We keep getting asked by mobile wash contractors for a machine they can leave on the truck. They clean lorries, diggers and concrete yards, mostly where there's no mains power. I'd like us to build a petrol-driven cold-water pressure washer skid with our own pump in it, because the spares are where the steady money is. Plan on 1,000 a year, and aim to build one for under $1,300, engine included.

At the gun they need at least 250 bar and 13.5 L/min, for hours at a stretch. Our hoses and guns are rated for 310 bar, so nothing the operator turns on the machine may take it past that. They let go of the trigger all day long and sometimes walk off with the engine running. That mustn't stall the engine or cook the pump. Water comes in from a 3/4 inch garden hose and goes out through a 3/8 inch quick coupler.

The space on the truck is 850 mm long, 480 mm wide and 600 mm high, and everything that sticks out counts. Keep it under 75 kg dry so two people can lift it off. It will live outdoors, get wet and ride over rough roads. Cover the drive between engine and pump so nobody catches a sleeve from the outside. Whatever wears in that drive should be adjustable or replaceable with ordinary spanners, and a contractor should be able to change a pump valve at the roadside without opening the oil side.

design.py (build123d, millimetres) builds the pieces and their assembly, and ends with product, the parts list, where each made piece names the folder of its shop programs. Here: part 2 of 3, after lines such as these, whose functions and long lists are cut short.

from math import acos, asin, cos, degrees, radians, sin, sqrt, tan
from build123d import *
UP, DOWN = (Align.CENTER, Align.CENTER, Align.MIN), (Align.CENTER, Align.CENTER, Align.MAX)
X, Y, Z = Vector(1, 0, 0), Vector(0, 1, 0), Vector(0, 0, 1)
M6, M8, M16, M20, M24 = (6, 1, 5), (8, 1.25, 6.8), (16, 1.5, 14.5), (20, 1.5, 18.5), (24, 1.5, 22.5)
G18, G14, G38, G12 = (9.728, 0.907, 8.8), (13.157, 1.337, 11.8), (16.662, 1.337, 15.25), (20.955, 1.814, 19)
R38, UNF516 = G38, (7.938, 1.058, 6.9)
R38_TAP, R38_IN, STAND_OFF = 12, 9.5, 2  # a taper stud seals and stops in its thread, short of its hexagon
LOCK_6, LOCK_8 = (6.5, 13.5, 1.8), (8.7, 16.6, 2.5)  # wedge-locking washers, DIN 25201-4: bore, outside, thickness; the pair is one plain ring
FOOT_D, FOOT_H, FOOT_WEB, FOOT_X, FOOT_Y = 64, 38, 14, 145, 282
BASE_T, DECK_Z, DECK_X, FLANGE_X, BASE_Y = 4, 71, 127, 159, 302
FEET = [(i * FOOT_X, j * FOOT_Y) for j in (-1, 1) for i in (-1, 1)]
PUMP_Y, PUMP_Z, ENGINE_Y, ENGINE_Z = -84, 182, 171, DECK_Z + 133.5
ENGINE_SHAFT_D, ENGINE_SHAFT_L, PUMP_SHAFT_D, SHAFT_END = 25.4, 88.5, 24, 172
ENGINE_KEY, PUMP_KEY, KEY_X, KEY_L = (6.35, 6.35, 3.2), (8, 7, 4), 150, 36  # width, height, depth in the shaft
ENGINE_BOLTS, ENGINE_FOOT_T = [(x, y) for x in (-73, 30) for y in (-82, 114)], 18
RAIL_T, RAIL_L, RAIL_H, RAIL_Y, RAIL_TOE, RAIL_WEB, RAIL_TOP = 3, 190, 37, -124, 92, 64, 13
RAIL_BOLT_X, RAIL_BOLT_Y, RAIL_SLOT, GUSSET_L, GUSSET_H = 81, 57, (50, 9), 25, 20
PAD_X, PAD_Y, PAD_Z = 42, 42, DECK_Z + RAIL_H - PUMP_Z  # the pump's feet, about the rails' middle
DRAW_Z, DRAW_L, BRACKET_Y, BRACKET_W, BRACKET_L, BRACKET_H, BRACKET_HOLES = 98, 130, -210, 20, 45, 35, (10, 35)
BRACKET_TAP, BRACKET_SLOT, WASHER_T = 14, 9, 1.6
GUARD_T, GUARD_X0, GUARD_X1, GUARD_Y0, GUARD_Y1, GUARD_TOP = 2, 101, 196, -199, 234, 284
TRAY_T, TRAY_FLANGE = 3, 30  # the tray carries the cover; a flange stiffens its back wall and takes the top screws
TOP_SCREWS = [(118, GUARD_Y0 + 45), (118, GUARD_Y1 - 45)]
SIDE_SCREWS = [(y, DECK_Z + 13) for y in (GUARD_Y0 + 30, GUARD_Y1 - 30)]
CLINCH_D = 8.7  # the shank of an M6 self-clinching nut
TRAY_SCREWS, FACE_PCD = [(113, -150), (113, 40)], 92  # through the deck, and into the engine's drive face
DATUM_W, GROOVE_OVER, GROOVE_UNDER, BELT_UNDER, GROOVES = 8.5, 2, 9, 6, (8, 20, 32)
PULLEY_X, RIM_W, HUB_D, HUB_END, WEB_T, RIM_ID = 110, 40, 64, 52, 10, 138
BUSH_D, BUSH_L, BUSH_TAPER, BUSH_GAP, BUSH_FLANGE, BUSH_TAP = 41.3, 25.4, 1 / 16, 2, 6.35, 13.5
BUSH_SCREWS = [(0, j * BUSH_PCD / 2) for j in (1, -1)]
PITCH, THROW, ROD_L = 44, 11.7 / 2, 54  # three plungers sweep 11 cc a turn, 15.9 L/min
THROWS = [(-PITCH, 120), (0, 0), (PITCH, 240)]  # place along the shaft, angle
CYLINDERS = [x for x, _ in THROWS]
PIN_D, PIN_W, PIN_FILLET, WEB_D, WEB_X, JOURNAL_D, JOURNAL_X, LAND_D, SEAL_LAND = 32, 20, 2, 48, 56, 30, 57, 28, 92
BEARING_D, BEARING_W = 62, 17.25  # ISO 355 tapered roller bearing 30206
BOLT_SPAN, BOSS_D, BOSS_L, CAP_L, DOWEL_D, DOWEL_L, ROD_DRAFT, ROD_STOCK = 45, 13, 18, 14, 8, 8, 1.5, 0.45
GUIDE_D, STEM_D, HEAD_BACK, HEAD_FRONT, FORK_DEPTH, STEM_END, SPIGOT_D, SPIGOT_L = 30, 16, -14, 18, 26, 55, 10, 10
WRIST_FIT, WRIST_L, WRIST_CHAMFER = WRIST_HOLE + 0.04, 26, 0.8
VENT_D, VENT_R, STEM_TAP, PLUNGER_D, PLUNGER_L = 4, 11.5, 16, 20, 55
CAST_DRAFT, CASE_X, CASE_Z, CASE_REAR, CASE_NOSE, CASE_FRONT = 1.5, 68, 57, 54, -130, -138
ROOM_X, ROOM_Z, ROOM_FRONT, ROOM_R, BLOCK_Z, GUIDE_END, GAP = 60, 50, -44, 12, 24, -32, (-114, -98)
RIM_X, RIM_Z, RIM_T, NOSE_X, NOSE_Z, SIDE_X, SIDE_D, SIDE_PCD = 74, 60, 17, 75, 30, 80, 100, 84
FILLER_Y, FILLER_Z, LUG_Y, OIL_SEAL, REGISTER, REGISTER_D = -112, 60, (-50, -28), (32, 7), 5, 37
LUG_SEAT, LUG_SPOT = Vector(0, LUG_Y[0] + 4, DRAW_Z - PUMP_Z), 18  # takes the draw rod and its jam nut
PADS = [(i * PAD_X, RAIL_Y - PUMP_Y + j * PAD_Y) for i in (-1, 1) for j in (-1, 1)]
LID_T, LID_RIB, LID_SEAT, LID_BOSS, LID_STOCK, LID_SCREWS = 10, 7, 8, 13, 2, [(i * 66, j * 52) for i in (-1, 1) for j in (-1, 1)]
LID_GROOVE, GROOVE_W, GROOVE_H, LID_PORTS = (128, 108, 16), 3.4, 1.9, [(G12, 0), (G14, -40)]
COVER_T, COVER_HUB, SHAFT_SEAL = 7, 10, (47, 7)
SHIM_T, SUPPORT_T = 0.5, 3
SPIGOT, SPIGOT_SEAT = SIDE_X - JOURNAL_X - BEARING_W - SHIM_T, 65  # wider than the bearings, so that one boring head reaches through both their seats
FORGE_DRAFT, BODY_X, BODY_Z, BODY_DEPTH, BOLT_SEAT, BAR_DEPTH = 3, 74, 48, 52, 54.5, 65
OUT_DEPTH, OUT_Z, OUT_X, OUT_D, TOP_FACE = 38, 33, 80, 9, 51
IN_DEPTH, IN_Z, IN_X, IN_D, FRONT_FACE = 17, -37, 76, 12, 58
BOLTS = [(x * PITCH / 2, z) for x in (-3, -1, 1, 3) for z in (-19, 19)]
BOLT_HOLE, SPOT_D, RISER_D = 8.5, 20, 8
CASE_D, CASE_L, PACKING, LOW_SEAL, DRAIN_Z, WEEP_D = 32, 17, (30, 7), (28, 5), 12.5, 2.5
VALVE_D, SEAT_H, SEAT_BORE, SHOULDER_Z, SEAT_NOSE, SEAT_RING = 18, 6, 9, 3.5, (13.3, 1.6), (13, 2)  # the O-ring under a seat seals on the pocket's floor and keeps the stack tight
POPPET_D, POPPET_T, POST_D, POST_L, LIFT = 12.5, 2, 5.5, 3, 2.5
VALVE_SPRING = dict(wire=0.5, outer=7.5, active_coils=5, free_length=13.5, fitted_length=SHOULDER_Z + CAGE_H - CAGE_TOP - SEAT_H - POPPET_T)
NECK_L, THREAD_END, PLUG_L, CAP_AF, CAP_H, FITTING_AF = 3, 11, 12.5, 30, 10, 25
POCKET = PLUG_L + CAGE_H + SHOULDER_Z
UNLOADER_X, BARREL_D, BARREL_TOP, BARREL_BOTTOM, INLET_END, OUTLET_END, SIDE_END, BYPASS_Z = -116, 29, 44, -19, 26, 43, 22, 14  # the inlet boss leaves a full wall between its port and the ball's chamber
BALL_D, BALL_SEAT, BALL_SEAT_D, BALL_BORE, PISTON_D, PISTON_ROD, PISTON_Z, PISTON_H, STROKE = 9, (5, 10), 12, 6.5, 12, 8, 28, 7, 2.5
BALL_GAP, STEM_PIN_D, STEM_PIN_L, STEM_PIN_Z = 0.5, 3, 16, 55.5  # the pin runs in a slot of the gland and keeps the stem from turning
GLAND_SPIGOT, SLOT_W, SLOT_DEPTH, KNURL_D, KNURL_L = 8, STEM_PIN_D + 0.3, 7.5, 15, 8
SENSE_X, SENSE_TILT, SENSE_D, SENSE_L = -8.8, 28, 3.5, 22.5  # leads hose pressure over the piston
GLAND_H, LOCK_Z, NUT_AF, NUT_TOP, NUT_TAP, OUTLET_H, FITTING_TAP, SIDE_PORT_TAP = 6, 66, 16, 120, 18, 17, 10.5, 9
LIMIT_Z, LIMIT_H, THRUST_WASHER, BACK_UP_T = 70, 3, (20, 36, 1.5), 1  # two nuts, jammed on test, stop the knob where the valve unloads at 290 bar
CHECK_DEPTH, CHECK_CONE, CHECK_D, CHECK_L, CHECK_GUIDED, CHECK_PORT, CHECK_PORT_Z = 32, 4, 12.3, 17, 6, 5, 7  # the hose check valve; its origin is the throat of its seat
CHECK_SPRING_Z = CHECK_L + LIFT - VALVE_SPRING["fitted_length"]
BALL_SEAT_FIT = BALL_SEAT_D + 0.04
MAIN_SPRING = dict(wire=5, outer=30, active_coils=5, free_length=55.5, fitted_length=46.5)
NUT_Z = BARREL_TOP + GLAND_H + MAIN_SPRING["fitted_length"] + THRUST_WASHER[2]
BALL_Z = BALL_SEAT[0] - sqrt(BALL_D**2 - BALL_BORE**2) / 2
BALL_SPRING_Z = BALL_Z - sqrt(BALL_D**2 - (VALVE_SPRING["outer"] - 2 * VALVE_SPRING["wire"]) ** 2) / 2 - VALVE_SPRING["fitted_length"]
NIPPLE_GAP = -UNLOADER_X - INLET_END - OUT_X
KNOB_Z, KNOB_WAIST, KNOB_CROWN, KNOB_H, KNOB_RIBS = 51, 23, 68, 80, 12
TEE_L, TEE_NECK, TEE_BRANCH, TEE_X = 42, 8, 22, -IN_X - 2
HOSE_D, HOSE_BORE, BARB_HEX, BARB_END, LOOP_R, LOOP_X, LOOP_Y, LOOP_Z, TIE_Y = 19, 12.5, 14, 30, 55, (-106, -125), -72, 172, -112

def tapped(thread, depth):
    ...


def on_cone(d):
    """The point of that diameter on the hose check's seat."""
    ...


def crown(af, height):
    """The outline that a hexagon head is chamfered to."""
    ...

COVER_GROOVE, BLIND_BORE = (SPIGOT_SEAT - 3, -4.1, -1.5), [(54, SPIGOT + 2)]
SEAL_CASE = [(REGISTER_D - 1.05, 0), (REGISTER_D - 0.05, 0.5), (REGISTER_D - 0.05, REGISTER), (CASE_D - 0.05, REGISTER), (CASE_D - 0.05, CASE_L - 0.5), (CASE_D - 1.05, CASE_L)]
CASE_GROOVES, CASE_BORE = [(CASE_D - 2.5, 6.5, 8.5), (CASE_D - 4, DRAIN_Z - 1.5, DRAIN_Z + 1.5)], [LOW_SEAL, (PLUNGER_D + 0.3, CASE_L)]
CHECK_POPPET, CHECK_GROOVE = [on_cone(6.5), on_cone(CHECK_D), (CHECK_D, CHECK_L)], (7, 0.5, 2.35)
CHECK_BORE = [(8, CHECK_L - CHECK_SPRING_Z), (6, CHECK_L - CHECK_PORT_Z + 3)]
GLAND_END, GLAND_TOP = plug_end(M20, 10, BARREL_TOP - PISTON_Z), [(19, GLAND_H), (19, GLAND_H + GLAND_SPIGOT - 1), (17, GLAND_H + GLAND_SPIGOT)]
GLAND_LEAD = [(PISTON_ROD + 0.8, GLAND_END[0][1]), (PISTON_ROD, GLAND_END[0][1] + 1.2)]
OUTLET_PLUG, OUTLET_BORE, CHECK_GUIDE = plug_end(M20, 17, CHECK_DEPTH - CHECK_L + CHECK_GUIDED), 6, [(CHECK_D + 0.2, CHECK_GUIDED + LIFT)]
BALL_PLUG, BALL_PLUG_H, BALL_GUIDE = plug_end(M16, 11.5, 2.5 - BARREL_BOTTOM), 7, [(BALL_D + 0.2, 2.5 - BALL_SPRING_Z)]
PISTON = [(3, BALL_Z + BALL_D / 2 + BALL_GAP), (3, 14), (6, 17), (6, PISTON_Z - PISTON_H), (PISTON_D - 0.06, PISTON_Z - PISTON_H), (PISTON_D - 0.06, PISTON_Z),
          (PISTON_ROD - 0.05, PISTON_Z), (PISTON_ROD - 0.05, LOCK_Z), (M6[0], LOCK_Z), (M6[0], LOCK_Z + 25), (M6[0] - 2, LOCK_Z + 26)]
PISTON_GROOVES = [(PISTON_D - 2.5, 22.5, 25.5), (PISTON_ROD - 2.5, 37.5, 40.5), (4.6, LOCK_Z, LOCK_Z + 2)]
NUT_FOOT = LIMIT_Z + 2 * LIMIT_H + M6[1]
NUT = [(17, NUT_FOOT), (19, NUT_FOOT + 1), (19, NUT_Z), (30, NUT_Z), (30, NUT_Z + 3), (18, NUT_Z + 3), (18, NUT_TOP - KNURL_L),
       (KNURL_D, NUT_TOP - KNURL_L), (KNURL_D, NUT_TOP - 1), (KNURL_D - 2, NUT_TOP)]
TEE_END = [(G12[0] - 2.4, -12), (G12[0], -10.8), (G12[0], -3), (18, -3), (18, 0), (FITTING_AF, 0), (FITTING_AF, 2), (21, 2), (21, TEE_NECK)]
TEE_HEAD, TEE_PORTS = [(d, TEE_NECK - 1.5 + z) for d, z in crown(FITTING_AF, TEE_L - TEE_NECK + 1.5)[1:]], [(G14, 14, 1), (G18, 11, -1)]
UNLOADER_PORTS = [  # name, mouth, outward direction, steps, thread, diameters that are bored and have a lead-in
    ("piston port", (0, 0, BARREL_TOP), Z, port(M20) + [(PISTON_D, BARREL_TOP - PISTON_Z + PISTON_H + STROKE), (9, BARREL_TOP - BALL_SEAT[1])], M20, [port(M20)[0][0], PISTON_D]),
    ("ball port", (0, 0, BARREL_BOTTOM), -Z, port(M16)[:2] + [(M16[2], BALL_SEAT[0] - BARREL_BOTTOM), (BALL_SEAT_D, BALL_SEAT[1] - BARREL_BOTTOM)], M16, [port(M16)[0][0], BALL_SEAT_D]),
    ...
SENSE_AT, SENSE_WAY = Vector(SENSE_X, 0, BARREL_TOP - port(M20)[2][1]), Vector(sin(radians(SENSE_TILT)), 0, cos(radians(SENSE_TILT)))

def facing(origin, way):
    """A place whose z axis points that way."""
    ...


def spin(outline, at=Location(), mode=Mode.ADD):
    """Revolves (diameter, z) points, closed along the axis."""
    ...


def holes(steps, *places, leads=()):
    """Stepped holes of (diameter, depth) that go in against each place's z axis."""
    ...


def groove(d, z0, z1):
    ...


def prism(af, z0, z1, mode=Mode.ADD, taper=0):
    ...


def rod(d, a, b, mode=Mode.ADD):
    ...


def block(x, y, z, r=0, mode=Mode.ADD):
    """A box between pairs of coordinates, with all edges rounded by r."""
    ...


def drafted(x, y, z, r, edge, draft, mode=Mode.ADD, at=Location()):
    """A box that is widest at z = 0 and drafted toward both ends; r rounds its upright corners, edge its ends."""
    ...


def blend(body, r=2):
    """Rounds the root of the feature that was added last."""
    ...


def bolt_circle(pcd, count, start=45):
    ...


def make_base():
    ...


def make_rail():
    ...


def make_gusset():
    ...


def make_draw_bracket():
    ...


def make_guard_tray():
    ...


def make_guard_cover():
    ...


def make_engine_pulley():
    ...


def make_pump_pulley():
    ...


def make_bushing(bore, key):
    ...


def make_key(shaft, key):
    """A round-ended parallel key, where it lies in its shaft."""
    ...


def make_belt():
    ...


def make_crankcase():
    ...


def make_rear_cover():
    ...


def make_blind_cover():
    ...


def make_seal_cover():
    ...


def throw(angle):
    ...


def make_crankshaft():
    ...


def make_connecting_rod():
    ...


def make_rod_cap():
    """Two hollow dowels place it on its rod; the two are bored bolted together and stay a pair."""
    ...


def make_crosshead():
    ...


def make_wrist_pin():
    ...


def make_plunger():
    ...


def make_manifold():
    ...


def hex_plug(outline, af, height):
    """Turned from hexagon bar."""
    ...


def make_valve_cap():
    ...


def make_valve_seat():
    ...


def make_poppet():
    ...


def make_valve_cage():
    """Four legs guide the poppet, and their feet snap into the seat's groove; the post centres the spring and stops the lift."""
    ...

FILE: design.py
def make_seal_case():
    with BuildPart() as case:
        spin(SEAL_CASE)
        for sizes in CASE_GROOVES:
            groove(*sizes)
        holes(CASE_BORE, facing((0, 0, 0), -Z), leads=LOW_SEAL[:1])
        holes([(WEEP_D, CASE_D / 2)], facing((0, -CASE_D / 2, DRAIN_Z), -Y))
    return case.part


def make_inlet_tee():
    with BuildPart() as tee:
        hex_plug(TEE_END + TEE_HEAD, FITTING_AF, TEE_L)
        holes(tapped(G38, FITTING_TAP) + [(IN_D, TEE_L - TEE_END[0][1])], (0, 0, TEE_L))
        for thread, depth, j in TEE_PORTS:
            holes(tapped(thread, depth), facing((0, j * FITTING_AF / 2, TEE_BRANCH), Y * j))
    return tee.part


# ---------------------------------------------------------------- unloader
def unloader_forging():
    """Parted at y = 0. Faces that are machined stand long."""
    with BuildPart() as forging:
        rod(BARREL_D, (0, 0, BARREL_BOTTOM - 4), (0, 0, BARREL_TOP + 4))
        rod(28, (0, 0, 0), (-OUTLET_END - 4, 0, 0))
        blend(forging)
        rod(25, (0, 0, 0), (INLET_END + 4, 0, 0))
        blend(forging)
        rod(11, SENSE_AT + SENSE_WAY * 2, SENSE_AT - SENSE_WAY * SENSE_L)
        blend(forging)
        for j in (-1, 1):
            spin([(23.5, 0), (21, SIDE_END + 1.5)], facing((0, 0, BYPASS_Z), Y * j))
    return forging.part


def make_unloader_body():
    with BuildPart() as body:
        add(unloader_forging())
        block((-OUTLET_END, INLET_END), (-SIDE_END, SIDE_END), (BARREL_BOTTOM, BARREL_TOP), mode=Mode.INTERSECT)
        for _, mouth, way, steps, _, leads in UNLOADER_PORTS:
            holes(steps, facing(mouth, way), leads=leads)
        spin([on_cone(RISER_D), on_cone(RISER_D + 2 * CHECK_CONE)], facing((CHECK_DEPTH - OUTLET_END, 0, 0), -X), Mode.SUBTRACT)
        holes([(SENSE_D, SENSE_L + 6)], facing(SENSE_AT + SENSE_WAY * 6, SENSE_WAY))
    return body.part


def make_gland():
    top = GLAND_H + GLAND_SPIGOT
    with BuildPart() as gland:
        hex_plug(GLAND_END + crown(CAP_AF, GLAND_H) + GLAND_TOP, CAP_AF, top)
        holes([(PISTON_ROD, top - GLAND_END[0][1])], (0, 0, top))
        spin(GLAND_LEAD, mode=Mode.SUBTRACT)
        block((-CAP_AF, CAP_AF), (-SLOT_W / 2, SLOT_W / 2), (top - SLOT_DEPTH, top), mode=Mode.SUBTRACT)
    return gland.part


def make_ball_plug():
    with BuildPart() as plug:
        hex_plug(BALL_PLUG + crown(FITTING_AF, BALL_PLUG_H), FITTING_AF, BALL_PLUG_H)
        holes(BALL_GUIDE, facing((0, 0, BALL_PLUG[0][1]), -Z))
    return plug.part

def make_outlet_fitting():
    with BuildPart() as fitting:
        hex_plug(OUTLET_PLUG + crown(FITTING_AF, OUTLET_H), FITTING_AF, OUTLET_H)
        holes(tapped(R38, R38_TAP) + [(OUTLET_BORE, OUTLET_H - OUTLET_PLUG[0][1])], (0, 0, OUTLET_H))
        holes(CHECK_GUIDE, facing((0, 0, OUTLET_PLUG[0][1]), -Z))
    return fitting.part


def make_check_poppet():
    """The O-ring in its cone holds the hose drop-tight; the water passes through its hollow skirt."""
    with BuildPart() as poppet:
        spin(CHECK_POPPET)
        groove(*CHECK_GROOVE)
        holes(CHECK_BORE, (0, 0, CHECK_L))
        holes([(CHECK_PORT, CHECK_D)], facing((CHECK_D / 2, 0, CHECK_PORT_Z), X))
    return poppet.part


def make_ball_seat():
    return make_ring(BALL_BORE, BALL_SEAT_FIT, BALL_SEAT[1] - BALL_SEAT[0])

def make_piston():
    with BuildPart() as piston:
        spin(PISTON)
        for sizes in PISTON_GROOVES:
            groove(*sizes)
        holes([(STEM_PIN_D, PISTON_ROD)], facing((PISTON_ROD / 2, 0, STEM_PIN_Z), X))
    return piston.part


def make_adjusting_nut():
    with BuildPart() as nut:
        spin(NUT)
        with BuildSketch(Plane.XY.offset(NUT_Z + 3)):
            Circle(NUT_AF)
            RegularPolygon(NUT_AF / 2, 6, major_radius=False, mode=Mode.SUBTRACT)
        extrude(amount=NUT_TOP - NUT_Z, mode=Mode.SUBTRACT)
        holes(tapped(M6, NUT_TAP), facing((0, 0, NUT_FOOT), -Z))
    return nut.part


def make_knob():
    socket, seat = NUT_Z + 3 - KNOB_Z, NUT_TOP - KNURL_L - KNOB_Z
    with BuildPart() as knob:
        spin([(43.5, 0), (44.5, KNOB_WAIST), (43, 46), (39.5, KNOB_CROWN), (36, KNOB_CROWN), (33, KNOB_H - 1), (31, KNOB_H), (19, KNOB_H), (18.6, KNOB_H + 3), (17, KNOB_H + 4)])
        for k in range(KNOB_RIBS):
            for z, r, w in ((0, 22, 2), (KNOB_WAIST, 24.5, 4), (46, 23.3, 3.4), (KNOB_CROWN, 20.5, 2.6), (KNOB_H - 2, 17.5, 2)):
                with BuildSketch(Plane.XY.offset(z).rotated((0, 0, k * 360 / KNOB_RIBS))), Locations((r - 2, 0)):
                    Rectangle(4, w)
            loft(ruled=True)
        spin([(39, 0), (38, 46), (34.5, KNOB_CROWN - 2.5), (31.5, KNOB_CROWN - 2.5), (28.5, KNOB_H - 2.5)], mode=Mode.SUBTRACT)
        spin([(21.5, socket), (22.3, KNOB_H - 1)])  # grips the adjusting nut
        prism(NUT_AF + 0.5, socket, seat + 0.3, Mode.SUBTRACT, 0.8)
        spin([(KNURL_D - 0.08, seat), (KNURL_D - 0.08, seat + KNURL_L), (14, seat + KNURL_L), (13.4, KNOB_H + 1.5)], mode=Mode.SUBTRACT)
    return knob.part


# ---------------------------------------------------------------- springs and bought parts
def make_ring(bore, outside, height):
    with BuildPart() as ring:
        Cylinder(outside / 2, height, align=UP)
        holes([(bore, height)], (0, 0, height))
    return ring.part


def make_spring(sizes):
    return make_ring(sizes["outer"] - 2 * sizes["wire"], sizes["outer"], sizes["fitted_length"])


def make_o_ring(bore, cord):
    with BuildPart() as ring:
        Torus((bore + cord) / 2, cord / 2)
    return ring.part


def make_back_up_ring(bore):
    with BuildPart() as ring:
        add(make_ring(bore + 0.02, bore + 2.48, BACK_UP_T))
        block((0, bore), (-0.15, 0.15), (0, BACK_UP_T), mode=Mode.SUBTRACT)
    return ring.part


def make_lip_seal(outside, height):
    """A U-section plunger seal, drawn with its lips spread as they are when free."""
    inner, outer, lip = PLUNGER_D / 2, outside / 2, 0.1 * (outside - PLUNGER_D) / 2
    with BuildPart() as seal:
        with BuildSketch(Plane.XZ):
            Polygon((inner, 0), (outer, 0), (outer + lip, height - 1.5), (outer + lip, height - 0.3), (outer - 1, height - 0.3), ((inner + outer) / 2, height - 1.5),
                    (inner + 1, height - 0.3), (inner - lip, height - 0.3), (inner - lip, height - 1.5), align=None)
        revolve(axis=Axis.Z)
    return seal.part


def make_lid_seal():
    with BuildPart() as seal:
        with BuildSketch(mode=Mode.PRIVATE) as track:
            RectangleRounded(*LID_GROOVE)
        path = track.face().outer_wire()
        with BuildSketch(Plane(path @ 0, z_dir=path % 0)):
            Circle(1.25)
        sweep(path=path)
    return seal.part


def turned(*outlines, bore=0, hexagon=None):
    """A bought round part, with an optional hexagon (across flats, from, to) and a bore."""
    with BuildPart() as part:
        if hexagon:
            af, z0, z1 = hexagon
            prism(af, z0, z1)
            spin([(af, z0), (1.16 * af, z0 + af / 20), (1.16 * af, z1 - af / 20), (af, z1)], mode=Mode.INTERSECT)
        for outline in outlines:
            spin(outline)
        if bore:
            Cylinder(bore / 2, 300, mode=Mode.SUBTRACT)
    return part.part


def shank(d, length):
    return [(d - 1.2, -length), (d, 0.6 - length), (d, 0)]


def taper_stud():
    """An R3/8 stud, as far as it enters a port whose face is z = 0."""
    return [(d, z + STAND_OFF) for d, z in shank(R38[0], R38_IN + STAND_OFF)]


HEADS = {6: (10, 4, 5.2, 7), 8: (13, 5.3, 6.8, 9.2), 10: (16, 6.4, 8.4, 11.4)}  # across flats; heights of bolt head, nut and lock nut


def make_bolt(d, length):
    return turned(shank(d, length), hexagon=(HEADS[d][0], 0, HEADS[d][1]))


def make_lock_nut(d):
    af, _, height, top = HEADS[d]
    return turned([(0.94 * af, height), (0.8 * af, top)], bore=d, hexagon=(af, 0, height))


def socketed(outline, af, depth):
    with BuildPart() as screw:
        spin(outline)
        prism(af, outline[-1][1] - depth, outline[-1][1], Mode.SUBTRACT)
    return screw.part


def make_cap_screw(length):
    return socketed(shank(6, length) + [(10, 0), (10, 5.4), (9, 6)], 5, 3.3)


def make_carriage_bolt():
    with BuildPart() as bolt:
        spin(shank(8, 20) + [(18, 0), (18, 0.8), (14, 2.8), (8, 4), (0, 4.4)])
        Box(8, 8, RAIL_T - 0.2, align=DOWN)
    return bolt.part


def make_foot():
    with BuildPart() as foot:
        spin([(FOOT_D - 4, 0), (FOOT_D - 2, 1), (FOOT_D - 1, 22), (FOOT_D + 0.5, 23), (FOOT_D, 24), (FOOT_D, FOOT_H - 1), (FOOT_D - 2, FOOT_H)])
        holes([(26, FOOT_H - FOOT_WEB), (8.5, FOOT_H)], facing((0, 0, 0), -Z))
    return foot.part


def make_bearing_cup():
    with BuildPart() as cup:
        spin([(BEARING_D, BEARING_W - 14), (BEARING_D, BEARING_W)])
        spin([(57, 0), (57 - BEARING_W / 2, BEARING_W)], mode=Mode.SUBTRACT)
    return cup.part


def make_coupler():
    with BuildPart() as coupler:
        add(turned(taper_stud() + [(19, STAND_OFF), (19, 12), (25, 12), (26, 13), (26, 17), (25, 18), (25, 27), (26, 28), (26, 32), (21, 33), (21, 34)], hexagon=(22, STAND_OFF, 9)))
        holes([(14, 18), (9, 34 + R38_IN)], (0, 0, 34))  # takes a 3/8 inch quick-connect plug
    return coupler.part


def make_swivel():
    with BuildPart() as swivel:
        spin(shank(G38[0], 8) + [(23, 0), (23, 3), (19, 3), (19, 10), (30, 10), (30, 31)])
        holes([(26.99, 13), (IN_D, 39)], (0, 0, 31))  # 3/4-11.5 NH garden hose thread
    return swivel.part


def make_swivel_grip():
    with BuildPart() as grip:
        spin([(35, 10), (37, 11), (37, 30), (35, 31)])
        holes([(30, 31)], (0, 0, 31))
        holes([(4, 16)], *[(x, y, 26) for x, y in bolt_circle(39, 10)])
    return grip.part


def make_relief_spout():
    with BuildPart() as spout:
        spin([(18, 13), (18, 19), (14, 22), (6, 23)])
        spin([(6, 0), (6, 19), (7.5, 19), (6, 25)], facing((0, 0, 18), -Y))
    return spout.part


MANIFOLD_Y = PUMP_Y + CASE_FRONT
UNLOADER_AT = Vector(UNLOADER_X, MANIFOLD_Y - OUT_DEPTH, PUMP_Z + OUT_Z)
TEE_AT = Vector(TEE_X, MANIFOLD_Y - IN_DEPTH, PUMP_Z + IN_Z)
BARBS = [UNLOADER_AT + (0, SIDE_END, BYPASS_Z), TEE_AT + (-TEE_BRANCH, FITTING_AF / 2, 0)]


def make_hose():
    """Two turns beside the pump, from the unloader to the inlet tee."""
    (start, a), (end, b) = [(at + Y * (BARB_HEX + 1), at + Y * (BARB_END + 1)) for at in BARBS]
    top, far, low, tie = ([Vector(x, y, LOOP_Z + z) for x in LOOP_X] for y, z in ((LOOP_Y, LOOP_R), (LOOP_Y + LOOP_R, 0), (LOOP_Y, -LOOP_R), (TIE_Y, -LOOP_R)))
    onward = [tie[0] - Y * 64, (-22, -156, 155), (-155, -237, 242), top[1] - Y * 35, top[1]], [tie[1] - Y * 37, b + Y * 37, b]
    with BuildLine() as path:
        Line(start, a)
        Bezier(a, a + Y * 35, (-105, -150, 246), top[0] - Y * 40, top[0])
        for k in (0, 1):
            ThreePointArc(top[k], far[k], low[k])
            Line(low[k], tie[k])
            Bezier(tie[k], *onward[k])
        Line(b, end)
    with BuildPart() as hose:
        with BuildSketch(Plane(start, z_dir=Y)):
            Circle(HOSE_D / 2 - 0.05)
            Circle(HOSE_BORE / 2, mode=Mode.SUBTRACT)
        sweep(path=path.wire(), clean=False)
    return hose.part


def make_tie():
    with BuildPart() as tie:
        with BuildSketch():
            SlotCenterToCenter(HOSE_D, HOSE_D + 2)
            with Locations((-HOSE_D - 2.5, 0)):
                Rectangle(5, 5)
            SlotCenterToCenter(HOSE_D, HOSE_D - 0.1, mode=Mode.SUBTRACT)
        extrude(amount=1.8, both=True)
    return tie.part


# ---------------------------------------------------------------- the bought engine: origin on its crankshaft
ENGINE_BASE, SHROUD_BACK, SHROUD_FRONT, STARTER_FACE = DECK_Z - ENGINE_Z, -90, -160, -212
TANK_X, TANK_Y, TANK_BOTTOM, TANK_SEAM, TANK_TOP = -45, -46, 136, 196, 282
CLEANER_X, CLEANER_Y, CLEANER_BOTTOM, CLEANER_TOP, MUFFLER_Z = -130, 192, 169, 284, 152
ALONG_X, CYLINDER = facing((0, 0, 0), X), Rot(X=25)
IGNITION_WIRES = [  # stop switch and oil level switch to the oil alert
    (3.5, "black rubber", [((-94, -132, 56), X), ((-52, -130, 62), X)]),
    (2.5, "#e8c414 plastic", [((-44, -128, 80), Z), ((-34, -138, 80), -Z), ((-26, -141, 52), -Z), ((-36, -132, 26), -Z), ((-30, -97, 5), Y)]),
]
STARTER_BOLTS, SHROUD_BOLTS = bolt_circle(190, 6, 90), [(-80, -118), (-116, 104)]


def section(w, d, r):
    with BuildSketch() as outline:
        RectangleRounded(w, d, r)
    return outline.face()


def make_engine_block():
    with BuildPart() as engine:
        block((-88, 45), (-98, 130), (ENGINE_BASE, ENGINE_BASE + ENGINE_FOOT_T), 2)
        block((-80, 60), (-66, 98), (ENGINE_BASE + 4, 0), 8)
        spin([(250, SHROUD_BACK), (250, -72), (222, -58), (196, -52), (196, -20), (224, -4), (224, 38), (236, 38), (236, 54), (222, 56), (200, 74), (112, 80), (112, GUARD_X0)], ALONG_X)
        with Locations(CYLINDER):
            with Locations(*[(-22, y, 0) for y in range(112, 220, 10)]):
                Box(130, 4, 124)
            with Locations((-22, 170, 0)):
                Box(100, 170, 92)
        for y, z in bolt_circle(228, 7, 135):
            rod(20, (24, y, z), (62, y, z))
        for angle in (138, 153, 168):
            with Locations(Rot(X=angle) * Pos(16, 110, 0)):
                Box(24, 12, 25)
        for x, root in ((-78, -72), (28, 4)):
            rod(26, (x, -116, 119), (x, -116, TANK_BOTTOM))
            rod(13, (x, -116, 110), (x, -116, 119))
            loft([Pos(root, -72, 60) * section(30, 56, 5), Pos(x, -98, 128) * section(22, 30, 5)])
        block((-60, 30), (-60, 30), (80, TANK_BOTTOM), 6)
        for x, y, z in ((-66, -134, 125), (-56, -128, 33)):
            rod(15, (x, y, z), (x, y + 30, z))
            holes([(6, 8)], facing((x, y, z), -Y))
        for y, z in SHROUD_BOLTS:
            rod(10, (SHROUD_BACK - 12, y, z), (SHROUD_BACK - 6, y, z))
            rod(6, (SHROUD_BACK - 6, y, z), (SHROUD_BACK, y, z))
            rod(15, (SHROUD_BACK, y, z), (SHROUD_BACK + 14, y, z))
            rod(12, (SHROUD_BACK + 6.5, y, z), (SHROUD_BACK + 6.5, 0.7 * y, 0.7 * z))
        rod(20, (-6, -102, ENGINE_BASE + 12), (-6, -60, ENGINE_BASE + 12))
        add(facing((-6, -102, ENGINE_BASE + 12), -Y) * turned([(18, 0), (18, 2)], hexagon=(12, 2, 8)))  # oil drain bolt
        block((-92, -60), (172, 205), (85, 120), 3)  # intake flange
        block((-52, -28), (-104, -70), (42, 64), 3)
        rod(36, (10, 180, 100), (10, 180, MUFFLER_Z))
        with BuildSketch(Plane.XY.offset(ENGINE_BASE + ENGINE_FOOT_T)):  # spanner room
            for x, y in ENGINE_BOLTS:
                SlotCenterPoint((x, 1.3 * y), (x, y), 30)
        extrude(amount=56, mode=Mode.SUBTRACT)
        holes([(11, ENGINE_FOOT_T)], *[(x, y, ENGINE_BASE + ENGINE_FOOT_T) for x, y in ENGINE_BOLTS])
        holes([(35.1, GUARD_X0 - SHROUD_BACK)], facing((GUARD_X0, 0, 0), X))
        holes([(UNF516[0], 20)], *[facing((GUARD_X0, y, z), X) for y, z in bolt_circle(FACE_PCD, 4)])  # SAE J609 drive face, 5/16-24 UNF
    return engine.part


def make_rotor():
    """Starter cup, finned flywheel and keyed drive shaft."""
    with BuildPart() as rotor:
        spin([(150, STARTER_FACE + 8), (172, STARTER_FACE + 24), (172, STARTER_FACE + 40), (80, STARTER_FACE + 40), (80, -130), (196, -130), (196, SHROUD_BACK - 0.3), (35, SHROUD_BACK - 0.3),
              (35, GUARD_X0 + 0.3), (38, GUARD_X0 + 0.3), (38, GUARD_X0 + 4), (ENGINE_SHAFT_D, GUARD_X0 + 4), (ENGINE_SHAFT_D, GUARD_X0 + ENGINE_SHAFT_L)])
        with Locations((0, 0, -130)), PolarLocations(80, 18):
            Box(34, 3, 26, align=DOWN)
        add(make_key(ENGINE_SHAFT_D, ENGINE_KEY), mode=Mode.SUBTRACT)
    return rotor.part


def patch(x, corners, r):
    """A face across the engine's axis, from (y, z) corners rounded by r."""
    with BuildSketch(Plane.YZ.offset(x)) as outline:
        Polygon(*corners, align=None)
        fillet(outline.vertices(), r)
    return outline.sketch.face()


def make_shroud():
    with BuildPart() as shroud:
        spin([(210, SHROUD_FRONT), (228, SHROUD_FRONT + 2), (240, SHROUD_FRONT + 8), (246, SHROUD_FRONT + 20), (254, SHROUD_BACK)], ALONG_X)
        fillet([e for e in shroud.edges().filter_by(GeomType.CIRCLE) if SHROUD_FRONT + 1 < e.arc_center.X < SHROUD_BACK - 1], 10)
        loft([patch(SHROUD_BACK, [(-120, -55), (-20, -55), (-20, 122), (-108, 100), (-160, 54)], 8), patch(-128, [(-106, -40), (-20, -40), (-20, 112), (-80, 88), (-112, 44)], 8)], ruled=True)
        loft([patch(SHROUD_BACK, [(0, -40), (165, -20), (150, 100), (90, 140), (0, 120)], 10), patch(-148, [(0, -40), (150, -20), (138, 84), (86, 114), (0, 112)], 10)], ruled=True)
        for y, z in SHROUD_BOLTS:
            with BuildSketch(Plane.YZ.offset(SHROUD_BACK)):
                SlotCenterPoint((0.9 * y, 0.9 * z), (y, z), 20)
            extrude(amount=-6)
            holes([(13, 30), (6, 36)], facing((SHROUD_BACK - 36, y, z), -X))
        holes([(202, SHROUD_BACK - SHROUD_FRONT)], facing((SHROUD_BACK, 0, 0), X))
        rod(38, (-110, -100, 59), (-110, -142, 59))
        holes([(35, 30)], facing((-110, -172, 59), -Y))
    return shroud.part


def make_stop_switch():
    with BuildPart() as switch:
        spin([(34, 0), (34, 3), (29, 3), (28, 12), (22, 16), (0, 17)], facing((-110, -142, 59), -Y))
        block((-125, -95), (-160, -148), (57, 61), 1.5)
    return switch.part


def make_starter_cover():
    """Built with z along the engine's axis."""
    with BuildPart() as cover:
        for wall, mode in ((0, Mode.ADD), (2, Mode.SUBTRACT)):
            spin([(154 - wall, STARTER_FACE + wall), (166 - 2 * wall, STARTER_FACE + 2 + wall), (176 - 2 * wall, STARTER_FACE + 9), (200 - 2 * wall, SHROUD_FRONT - 8), (204 - 2 * wall, SHROUD_FRONT)], mode=mode)
        spin([(68, STARTER_FACE - 2), (76, STARTER_FACE)])
        with BuildSketch(Plane.XY.offset(STARTER_FACE)):
            with PolarLocations(59, 15):
                SlotOverall(34, 4.5)
            with PolarLocations(62, 15, 12):
                SlotOverall(28, 4.5)
        extrude(amount=3, mode=Mode.SUBTRACT)
        with BuildPart(mode=Mode.PRIVATE) as vents:
            with BuildSketch(Plane.XZ), Locations(*[(100, STARTER_FACE + 14 + 9 * k) for k in range(4)]):
                Rectangle(36, 4.5)
            revolve(axis=Axis.Z, revolution_arc=36)
        add([Rot(Z=60 * k - 18) * vents.part for k in range(6)], mode=Mode.SUBTRACT)
        for x, y in STARTER_BOLTS:
            spin([(14, STARTER_FACE + 20), (24, SHROUD_FRONT - 12), (24, SHROUD_FRONT)], Pos(0.96 * x, 0.96 * y))
            spin([(10, STARTER_FACE + 12), (19, SHROUD_FRONT - 12), (19, SHROUD_FRONT - 3)], Pos(x, y), Mode.SUBTRACT)
        rod(18, (88, 0, -186), (100, 0, -186))
        spin([(210, STARTER_FACE - 2), (210, SHROUD_FRONT)], mode=Mode.INTERSECT)
    return cover.part


def make_starter_bolt():
    return turned([(12, 0), (12, 1)], hexagon=(9, 1, 5.5))


def make_starter_grip():
    with BuildPart() as grip:
        at = facing((-186, 105, 2), Vector(-0.1, 0.92, 0.38).normalized())
        spin([(16, 0), (24, 4), (25, 40), (23, 96), (20, 102), (10, 106)], at)
        rod(14, (-186, 100, 0), (-186, 112, 0))
    return grip.part


def make_tank():
    with BuildPart() as tank:
        at = Pos(TANK_X, TANK_Y)
        loft([at * Pos(dx, dy, z) * section(w, d, r) for dx, dy, z, w, d, r in
              ((3, -25, TANK_BOTTOM, 228, 148, 30), (0, -6, TANK_SEAM - 26, 238, 192, 32), (0, 0, TANK_SEAM, 244, 208, 34))])
        fillet(tank.faces().sort_by(Axis.Z)[0].edges(), 14)
        with BuildPart() as upper:
            extrude(at * Pos(Z=TANK_SEAM) * section(244, 208, 34), TANK_TOP - 9 - TANK_SEAM, taper=6)
            fillet(upper.faces().sort_by(Axis.Z)[-1].edges(), 18)
        loft([at * Pos(Z=z) * section(w, d, r) for z, w, d, r in ((TANK_TOP - 10, 190, 154, 30), (TANK_TOP - 3, 156, 124, 40), (TANK_TOP, 100, 90, 40))])
        for a in (0, 180):  # a pressed channel runs from the filler down to each end
            drafted((-75, 75), (-48, 48), (-14, 0), 12, 5, 35, Mode.SUBTRACT, at * Rot(Z=a) * Pos(100, 0, TANK_TOP - 1) * Rot(Y=13))
        with BuildPart() as seam:
            extrude(at * Pos(Z=TANK_SEAM) * section(260, 224, 40), 3, both=True)
            fillet(seam.edges().filter_by(Axis.Z, reverse=True), 2.5)
    return tank.part


def make_fuel_cap():
    with BuildPart() as cap:
        spin([(62, 0), (62, 4), (76, 4), (76, 7), (74, 8), (74, 21), (70, 24), (40, 25)])
        holes([(22, 18)], *[(x, y, 26) for x, y in bolt_circle(88, 8, 10)])
    return cap.part

def make_air_cleaner():
    with BuildPart() as cleaner:
        at = Pos(CLEANER_X, CLEANER_Y)
        extrude(at * Pos(Z=CLEANER_BOTTOM) * section(116, 152, 16), CLEANER_TOP - 4 - CLEANER_BOTTOM, taper=1.5)
        fillet(cleaner.faces().sort_by(Axis.Z)[-1].edges(), 11)
        loft([at * Pos(Z=z) * section(w, d, 14) for z, w, d in ((CLEANER_TOP - 5, 94, 130), (CLEANER_TOP, 44, 60))])
        extrude(at * Pos(Z=CLEANER_BOTTOM) * section(122, 158, 18), 22)
        extrude(at * Pos(Z=CLEANER_BOTTOM) * section(104, 130, 16), -14, taper=5)
        block((-191, -150), (CLEANER_Y + 14, CLEANER_Y + 79), (CLEANER_BOTTOM - 20, CLEANER_BOTTOM + 8), 3)
        block((-186, -150), (CLEANER_Y - 6, CLEANER_Y + 68), (70, CLEANER_BOTTOM + 8), 12)  # intake elbow
        block((-184, -140), (CLEANER_Y - 48, CLEANER_Y + 30), (70, 130), 8)
        block((-145, -92), (CLEANER_Y - 22, CLEANER_Y + 16), (78, 128), 4)
        rod(16, (-196, CLEANER_Y + 2, 82), (-170, CLEANER_Y + 2, 82))
        spin([(28, CLEANER_TOP - 1), (26, CLEANER_TOP + 7), (46, CLEANER_TOP + 8), (46, CLEANER_TOP + 13), (20, CLEANER_TOP + 16), (5, CLEANER_TOP + 16), (5, CLEANER_TOP + 22)], at)
        holes([(16, 10)], *[(CLEANER_X + x, CLEANER_Y + y, CLEANER_TOP + 16) for x, y in bolt_circle(50, 5)])
    return cleaner.part


def make_carburettor():
    with BuildPart() as carburettor:
        spin([(8, 36), (8, 42), (20, 44), (26, 54), (28, 70)], Pos(-160, CLEANER_Y - 26))
    return carburettor.part


def make_levers():
    """Throttle and the governor's link."""
    with BuildPart() as levers:
        block((-142, -98), (84, 100), (158, 164), 1)
        rod(4.5, (-139, 92, 161), (-186, 92, 148))
        rod(11, (-180, 92, 149), (-214, 92, 142))
        rod(2.5, (-132, 92, 161), (-136, -10, 130))
        rod(7, (-136, 20, 128), (-136, -60, 132))
    return levers.part


def make_choke():
    with BuildPart() as choke:
        block((-204, -184), (CLEANER_Y - 30, CLEANER_Y - 20), (109, 115), 1.5)
    return choke.part


def make_muffler():
    with BuildPart() as muffler:
        with BuildSketch(Plane.XZ.offset(-118)):
            Polygon((-52, MUFFLER_Z), (112, MUFFLER_Z), (130, 170), (130, 261), (104, 280), (-42, 284), (-66, 265), align=None)
        extrude(amount=-110)
        fillet(muffler.edges(), 8)
        with Locations(*[Pos(x, 118, 270) * Rot(Y=35) for x in range(-50, -6, 7)]):
            Box(2.5, 6, 18, mode=Mode.SUBTRACT)
    return muffler.part

def make_oil_alert():
    with BuildPart() as unit:
        block((-52, -28), (-136, -104), (38, 68), 5)
        rod(10, (-42, -128, 66), (-44, -128, 80))
    return unit.part


if __name__ == "__main__":
    pump, engine = Pos(0, PUMP_Y, PUMP_Z), Pos(0, ENGINE_Y, ENGINE_Z)
    crank, drive = pump * ALONG_X, engine * ALONG_X
    manifold, unloader, tee = facing((0, MANIFOLD_Y, PUMP_Z), -Y), Pos(UNLOADER_AT), facing(TEE_AT, -X) * Rot(Z=-90)
    lid = pump * facing((0, CASE_REAR, 0), Y) * Rot(Z=180)
    sides = [pump * facing((i * SIDE_X, 0, 0), X * i) for i in (-1, 1)]
    rods = [crank * Pos(*throw(a), x) * Rot(Z=degrees(asin(throw(a)[1] / ROD_L))) for x, a in THROWS]
    heads = [facing((at * Pos(-ROD_L)).position, -Y) for at in rods]
    cases = [manifold * Pos(x, 0, -REGISTER) for x in CYLINDERS]
    caps = [manifold * Pos(x, IN_Z, FRONT_FACE) for x in CYLINDERS] + [manifold * facing((x, TOP_FACE, OUT_DEPTH), Y) for x in CYLINDERS]
    gland, outlet, bottom = unloader * Pos(Z=BARREL_TOP), unloader * facing((-OUTLET_END, 0, 0), -X), unloader * facing((0, 0, BARREL_BOTTOM), -Z)
    valves, check = [at * Pos(Z=-POCKET) for at in caps], outlet * Pos(Z=-CHECK_DEPTH)
    valve_springs = [at * Pos(Z=SEAT_H + POPPET_T) for at in valves] + [check * Pos(Z=CHECK_SPRING_Z)]
    head_groove, stem_groove, _ = PISTON_GROOVES
    relief = unloader * facing((0, -SIDE_END, BYPASS_Z), -Y)
    bushes = [at * Pos(Z=PULLEY_X + HUB_END + BUSH_GAP) for at in (drive, crank)]
    bush_screws = [at * Pos(x, y, BUSH_FLANGE) for at in bushes for x, y in BUSH_SCREWS]
    rails = [Pos(0, RAIL_Y, DECK_Z) * Rot(Z=a) for a in (180, 0)]
    corners = [Pos(x, j * (RAIL_L / 2 - RAIL_T), z) * Rot(90, 0, a) for x, z, a in ((RAIL_WEB, RAIL_T, 0), (RAIL_WEB - RAIL_T, RAIL_H - RAIL_T, 180)) for j in (-1, 1)]
    rail_bolts = [(i * RAIL_BOLT_X, RAIL_Y + j * RAIL_BOLT_Y) for i in (-1, 1) for j in (-1, 1)]
    engine_bolts, bracket_bolts = [(x, ENGINE_Y + y) for x, y in ENGINE_BOLTS], [(0, BRACKET_Y + y) for y in BRACKET_HOLES]
    guard_screws = [Pos(x, y, GUARD_TOP) for x, y in TOP_SCREWS] + [facing((GUARD_X1, y, z), X) for y, z in SIDE_SCREWS]
    draw, face = facing((0, BRACKET_Y, DRAW_Z), -Y), GUARD_X0 + TRAY_T
    below = lambda x, y: facing((x, y, DECK_Z - BASE_T), -Z)
    pump_seats, bracket_seats = [pump * facing((x, y, PAD_Z - RAIL_T), -Z) for x, y in PADS], [below(x, y) for x, y in bracket_bolts]
    copies = lambda piece, places: [at * piece for at in places]
    lifted = lambda places, z: [at * Pos(Z=z) for at in places]
    washer8, nut8 = make_ring(8.4, 16, WASHER_T), make_lock_nut(8)

    assembly = Compound(children=[
        Pos() * make_base(),  # Base-1
        *copies(make_foot(), [Pos(x, y) for x, y in FEET]),  # Foot
        *copies(make_bolt(8, 35), [facing((x, y, FOOT_H - FOOT_WEB - 1.6), -Z) for x, y in FEET]),  # Foot bolt
        *copies(washer8, [Pos(x, y, z) for z in (FOOT_H - FOOT_WEB - 1.6, FOOT_H + BASE_T) for x, y in FEET]),  # Foot washer
        *copies(nut8, [Pos(x, y, FOOT_H + BASE_T + 1.6) for x, y in FEET]),  # Foot nut
        *copies(make_rail(), rails),  # Rail
        *copies(make_gusset(), [at * corner for at in rails for corner in corners]),  # Gusset
        *copies(make_carriage_bolt(), [Pos(x, y, DECK_Z + RAIL_T) for x, y in rail_bolts]),  # Rail bolt
        *copies(make_ring(*LOCK_8), pump_seats + bracket_seats),  # Lock washer
        *copies(make_bolt(8, 18), lifted(pump_seats, LOCK_8[2])),  # Pump screw
        Pos(0, BRACKET_Y, DECK_Z) * make_draw_bracket(),  # Draw bracket-1
        *copies(make_bolt(8, 18), lifted(bracket_seats, LOCK_8[2])),  # Bracket bolt
        *copies(nut8, [below(x, y) for x, y in rail_bolts]),  # Deck nut
        draw * Pos(Z=34) * turned(shank(8, DRAW_L)),  # Draw rod-1
        draw * washer8,  # Draw washer-1
        *copies(turned(bore=8, hexagon=(13, 0, 6.8)), [draw * Pos(Z=WASHER_T), draw * Pos(Z=WASHER_T + 6.8), pump * facing(LUG_SEAT, -Y)]),  # Draw nut
        engine * make_engine_block(),  # Engine-1
        drive * make_rotor(),  # Engine shaft-1
        engine * make_shroud(),  # Fan shroud-1
        engine * make_stop_switch(),  # Stop switch-1
        drive * make_starter_cover(),  # Starter cover-1
        *copies(make_starter_bolt(), [drive * facing((x, y, SHROUD_FRONT - 3), -Z) for x, y in STARTER_BOLTS[1::2]]),  # Starter bolt
        engine * make_starter_grip(),  # Starter grip-1
        engine * make_tank(),  # Fuel tank-1
        engine * Pos(TANK_X - 2, TANK_Y, TANK_TOP) * make_fuel_cap(),  # Fuel cap-1
        engine * make_air_cleaner(),  # Air cleaner-1
        engine * make_carburettor(),  # Carburettor-1
        engine * make_levers(),  # Throttle-1
        engine * make_choke(),  # Choke-1
        engine * make_muffler(),  # Muffler-1
        engine * make_oil_alert(),  # Oil alert-1
        *copies(make_bolt(10, 40), [Pos(x, y, DECK_Z + ENGINE_FOOT_T + 2) for x, y in engine_bolts]),  # Engine bolt
        *copies(make_ring(10.5, 20, 2), [Pos(x, y, DECK_Z + ENGINE_FOOT_T) for x, y in engine_bolts]),  # Engine washer
        *copies(make_lock_nut(10), [below(x, y) for x, y in engine_bolts]),  # Engine nut
        Pos() * make_guard_tray(),  # Guard tray-1
        Pos() * make_guard_cover(),  # Guard cover-1
        *copies(turned([(CLINCH_D, -0.9), (CLINCH_D, 0), (11, 0), (11, 4)], bore=6), [at * facing((0, 0, -GUARD_T - TRAY_T), -Z) for at in guard_screws]),  # Clinch nut
        *copies(make_ring(*LOCK_6), guard_screws),  # Guard washer
        *copies(make_bolt(6, 12), lifted(guard_screws, LOCK_6[2])),  # Guard screw
        *copies(make_bolt(6, 16), [Pos(x, y, DECK_Z + TRAY_T) for x, y in TRAY_SCREWS]),  # Tray screw
        *copies(make_lock_nut(6), [below(x, y) for x, y in TRAY_SCREWS]),  # Tray nut
        *copies(turned(shank(UNF516[0], 15.9), hexagon=(12.7, 0, 5.2)), [drive * Pos(x, y, face) for x, y in bolt_circle(FACE_PCD, 4)]),  # Tray bolt
        drive * Pos(Z=PULLEY_X) * make_engine_pulley(),  # Engine pulley-1
        crank * Pos(Z=PULLEY_X) * make_pump_pulley(),  # Pump pulley-1
        bushes[0] * make_bushing(ENGINE_SHAFT_D, ENGINE_KEY),  # Engine bushing-1
        bushes[1] * make_bushing(PUMP_SHAFT_D, PUMP_KEY),  # Pump bushing-1
        *copies(make_ring(6.4, 12, 0.5), bush_screws),  # Bushing washer
        *copies(make_bolt(6, 20), lifted(bush_screws, 0.5)),  # Bushing screw
        drive * make_key(ENGINE_SHAFT_D, ENGINE_KEY),  # Engine key-1
        crank * make_key(PUMP_SHAFT_D, PUMP_KEY),  # Pump key-1
        *copies(make_belt(), [crank * Pos(Z=PULLEY_X + z) for z in GROOVES]),  # Belt
        pump * make_crankcase(),  # Crankcase-1
        lid * make_rear_cover(),  # Rear cover-1
        lid * Pos(Z=GROOVE_H / 2) * make_lid_seal(),  # Rear O-ring-1
        *copies(make_cap_screw(18), [lid * Pos(x, y, LID_SEAT) for x, y in LID_SCREWS]),  # Rear screw
        lid * Pos(0, LID_PORTS[0][1], LID_BOSS) * turned(shank(G12[0], 9), [(18, 7), (16, 9)], hexagon=(26, 0, 7)),  # Sight glass-1
        lid * Pos(0, LID_PORTS[1][1], LID_BOSS) * turned(shank(G14[0], 9), hexagon=(17, 0, 6)),  # Drain plug-1
        pump * Pos(0, FILLER_Y, FILLER_Z) * turned(shank(G38[0], 8) + [(25, 0), (25, 3), (22, 4), (22, 7), (26, 8), (26, 14)]),  # Oil cap-1
        pump * Pos(0, FILLER_Y, FILLER_Z) * turned([(25, 14), (25, 16), (22, 18)]),  # Oil cap top-1
        sides[0] * make_blind_cover(),  # Blind cover-1
        sides[1] * make_seal_cover(),  # Seal cover-1
        *copies(make_o_ring(COVER_GROOVE[0], 2), lifted(sides, sum(COVER_GROOVE[1:]) / 2)),  # Cover O-ring
        *copies(make_cap_screw(16), [at * Pos(x, y, COVER_T) for at in sides for x, y in bolt_circle(SIDE_PCD, 4)]),  # Cover screw
        sides[1] * make_ring(LAND_D, *SHAFT_SEAL),  # Shaft seal-1
        *copies(turned([(56.9, 0), (48.9, 16)], bore=JOURNAL_D), lifted(sides, JOURNAL_X - SIDE_X)),  # Bearing cone
        *copies(make_bearing_cup(), lifted(sides, JOURNAL_X - SIDE_X)),  # Bearing cup
        *copies(make_ring(52, SPIGOT_SEAT - 0.1, SHIM_T), lifted(sides, -SPIGOT - SHIM_T)),  # Bearing shim
        crank * make_crankshaft(),  # Crankshaft-1
        *copies(make_connecting_rod(), rods),  # Connecting rod
        *copies(make_rod_cap(), rods),  # Rod cap
        *copies(make_ring(6.3, DOWEL_D, DOWEL_L), [at * facing((DOWEL_L / 2, j * BOLT_SPAN / 2, 0), -X) for at in rods for j in (-1, 1)]),  # Rod dowel
        *copies(make_cap_screw(30), [at * facing((CAP_L, j * BOLT_SPAN / 2, 0), X) for at in rods for j in (-1, 1)]),  # Rod screw
        *copies(make_crosshead(), heads),  # Crosshead
        *copies(make_wrist_pin(), [at * facing((-WRIST_L / 2, 0, 0), X) for at in heads]),  # Wrist pin
        *copies(make_ring(STEM_D, *OIL_SEAL), [pump * facing((x, GAP[1], 0), Y) for x in CYLINDERS]),  # Oil seal
        *copies(make_ring(SPIGOT_D + 0.1, 22, 1), lifted(heads, STEM_END)),  # Flinger
        *copies(make_plunger(), lifted(heads, STEM_END + 1)),  # Plunger
        *copies(make_ring(6.1, 12, 1), lifted(heads, STEM_END + 1 + PLUNGER_L)),  # Copper washer
        *copies(make_bolt(6, 60), lifted(heads, STEM_END + 2 + PLUNGER_L)),  # Plunger bolt
        manifold * make_manifold(),  # Manifold-1
        *copies(make_ring(8.4, 15, WASHER_T), [manifold * Pos(x, y, BOLT_SEAT) for x, y in BOLTS]),  # Manifold washer
        *copies(make_bolt(8, 70), [manifold * Pos(x, y, BOLT_SEAT + WASHER_T) for x, y in BOLTS]),  # Manifold bolt
        *copies(make_seal_case(), cases),  # Seal case
        *copies(make_ring(21, REGISTER_D - 0.1, SUPPORT_T), lifted(cases, -SUPPORT_T)),  # Support ring
        *copies(make_o_ring(CASE_GROOVES[0][0], 1.5), lifted(cases, sum(CASE_GROOVES[0][1:]) / 2)),  # Case O-ring
        *copies(make_lip_seal(*LOW_SEAL), cases),  # Low pressure seal
        *copies(make_lip_seal(*PACKING), lifted(cases, CASE_L)),  # Packing
        *copies(make_valve_seat(), valves),  # Valve seat
        *copies(make_o_ring(*SEAT_RING), lifted(valves, SEAT_NOSE[1] / 2)),  # Seat O-ring
        *copies(make_poppet(), lifted(valves, SEAT_H)),  # Poppet
        *copies(make_spring(VALVE_SPRING), valve_springs + [unloader * Pos(Z=BALL_SPRING_Z)]),  # Valve spring
        *copies(Rot(Z=45) * make_valve_cage(), lifted(valves, SHOULDER_Z)),  # Valve cage
        *copies(make_valve_cap(), caps),  # Valve cap
        *copies(make_o_ring(M24[0] - 2, 2), lifted(caps, -NECK_L / 2)),  # Cap O-ring
        manifold * facing((OUT_X, OUT_Z, OUT_DEPTH), X) * turned(taper_stud(), hexagon=(22, STAND_OFF, 10)),  # Outlet plug-1
        manifold * facing((IN_X, IN_Z, IN_DEPTH), X) * turned(shank(G12[0], 10), hexagon=(26, 0, 7)),  # Inlet plug-1
        manifold * facing((-OUT_X, OUT_Z, OUT_DEPTH), -X) * turned(taper_stud(), [(d, NIPPLE_GAP - z) for d, z in taper_stud()], hexagon=(19, STAND_OFF, NIPPLE_GAP - STAND_OFF), bore=OUT_D),  # Nipple-1
        unloader * make_unloader_body(),  # Unloader body-1
        unloader * Pos(Z=BALL_SEAT[0]) * make_ball_seat(),  # Ball seat-1
        unloader * Pos(Z=BALL_Z) * Sphere(BALL_D / 2),  # Ball-1
        bottom * make_ball_plug(),  # Ball plug-1
        bottom * Pos(Z=-NECK_L / 2) * make_o_ring(M16[0] - 2, 2),  # Plug O-ring-1
        unloader * make_piston(),  # Piston-1

        unloader * Pos(Z=head_groove[2] - 1) * make_o_ring(head_groove[0], 1.5),  # Piston O-ring-1
        unloader * Pos(Z=head_groove[1]) * make_back_up_ring(head_groove[0]),  # Piston back-up ring-1
        unloader * Pos(Z=stem_groove[1] + 1) * make_o_ring(stem_groove[0], 1.5),  # Stem O-ring-1
        unloader * Pos(Z=stem_groove[2] - BACK_UP_T) * make_back_up_ring(stem_groove[0]),  # Stem back-up ring-1
        gland * make_gland(),  # Gland-1
        unloader * facing((-STEM_PIN_L / 2, 0, STEM_PIN_Z), X) * make_ring(1.8, STEM_PIN_D, STEM_PIN_L),  # Stem pin-1
        *copies(turned(bore=6, hexagon=(10, 0, LIMIT_H)), [unloader * Pos(Z=LIMIT_Z + k * LIMIT_H) for k in (0, 1)]),  # Limit nut
        check * make_check_poppet(),  # Check poppet-1
        check * Pos(Z=sum(CHECK_GROOVE[1:]) / 2) * make_o_ring(CHECK_GROOVE[0], 1.5),  # Check O-ring-1
        outlet * make_outlet_fitting(),  # Outlet fitting-1
        *copies(make_o_ring(M20[0] - 2, 2), lifted([gland, outlet], -NECK_L / 2)),  # Port O-ring
        gland * Pos(Z=GLAND_H) * make_spring(MAIN_SPRING),  # Main spring-1
        unloader * Pos(Z=NUT_Z - THRUST_WASHER[2]) * make_ring(*THRUST_WASHER),  # Thrust washer-1
        unloader * make_adjusting_nut(),  # Adjusting nut-1
        unloader * Pos(Z=KNOB_Z) * make_knob(),  # Knob-1
        outlet * Pos(Z=OUTLET_H) * make_coupler(),  # Coupler-1

        relief * turned(shank(G14[0], 6.5) + [(19, 0), (19, 3)], hexagon=(17, 3, 13)),  # Thermal valve-1
        relief * make_relief_spout(),  # Thermal spout-1
        tee * make_inlet_tee(),  # Inlet tee-1
        tee * Pos(Z=-2) * make_ring(21.5, 32, 2),  # Tee washer-1
        tee * facing((0, -FITTING_AF / 2, TEE_BRANCH), -Y) * socketed(shank(G18[0], 7) + [(13, 0), (13, 1.5)], 5, 4),  # Tee plug-1
        tee * Pos(Z=TEE_L) * make_swivel(),  # Inlet swivel-1
        tee * Pos(Z=TEE_L) * make_swivel_grip(),  # Swivel grip-1
        *copies(turned(shank(G14[0], 6.5) + [(14, 0), (14, BARB_HEX), (HOSE_BORE + 0.5, BARB_HEX), (HOSE_BORE + 0.5, BARB_END - 3), (HOSE_BORE - 1, BARB_END)], hexagon=(17, 5, BARB_HEX - 1), bore=8), [facing(at, Y) for at in BARBS]),  # Barb
        *copies(turned([(21, BARB_HEX - 1), (24, BARB_HEX), (24, BARB_HEX + 1)], bore=14), [facing(at, Y) for at in BARBS]),  # Barb collar
        Pos() * make_hose(),  # Bypass hose-1
        *copies(make_tie(), [facing((sum(LOOP_X) / 2, y, LOOP_Z + z), Y) for y, z in ((LOOP_Y, LOOP_R), (TIE_Y, -LOOP_R))]),  # Cable tie
    ])

    def each(name, last, first=1):
        return [f"{name}-{k}" for k in range(first, last + 1)]

    def put(names, way, travel=60, **how):
        return {"put": names.split(", ") if isinstance(names, str) else names, "from": list(way), "travel": travel, **how}

    def built(name, steps, way, travel):
        return [{"group": name, "steps": steps}, put(["@" + name], way, travel)]

    def ringed(host, ring, way):
        """A piece that takes its O-ring first."""
        return built(host.lower(), [put(host, way), put(ring, -way, 20)], way, 60)

    def valve(k, way):
        """Snapped together on the bench; it goes in and comes out whole."""
        return built(f"valve {k}", [*[put(f"{name}-{k}", way, 30) for name in ("Valve seat", "Poppet", "Valve spring", "Valve cage")], put(f"Seat O-ring-{k}", -way, 20)], way, 60)

    def thread(size, z0, z1):
        return {"male": True, "d": size[0], "pitch": size[1], "from": [0, 0, z0], "to": [0, 0, z1]}

    def tap(size, at, way, depth, start=0):
        return {"male": False, "d": size[0], "pitch": size[1], "from": Vector(at) + way * start, "to": Vector(at) + way * depth}

    def made(material, finish=None):
        return {"material": material, **({"finish": finish} if finish else {})}

    def bought(name, material, finish, **more):
        return {"bought": name, "material": material, "finish": finish, **more}

    def unit(material, finish, grams, **more):
        return bought("petrol engine 389 cc, 8.7 kW at 3600 rpm, recoil start", material, finish, grams=grams, **more)

    def fitting(name, size, length, *more):
        return bought(name, "brass", "brass", threads=[thread(size, 0, -length), *more])
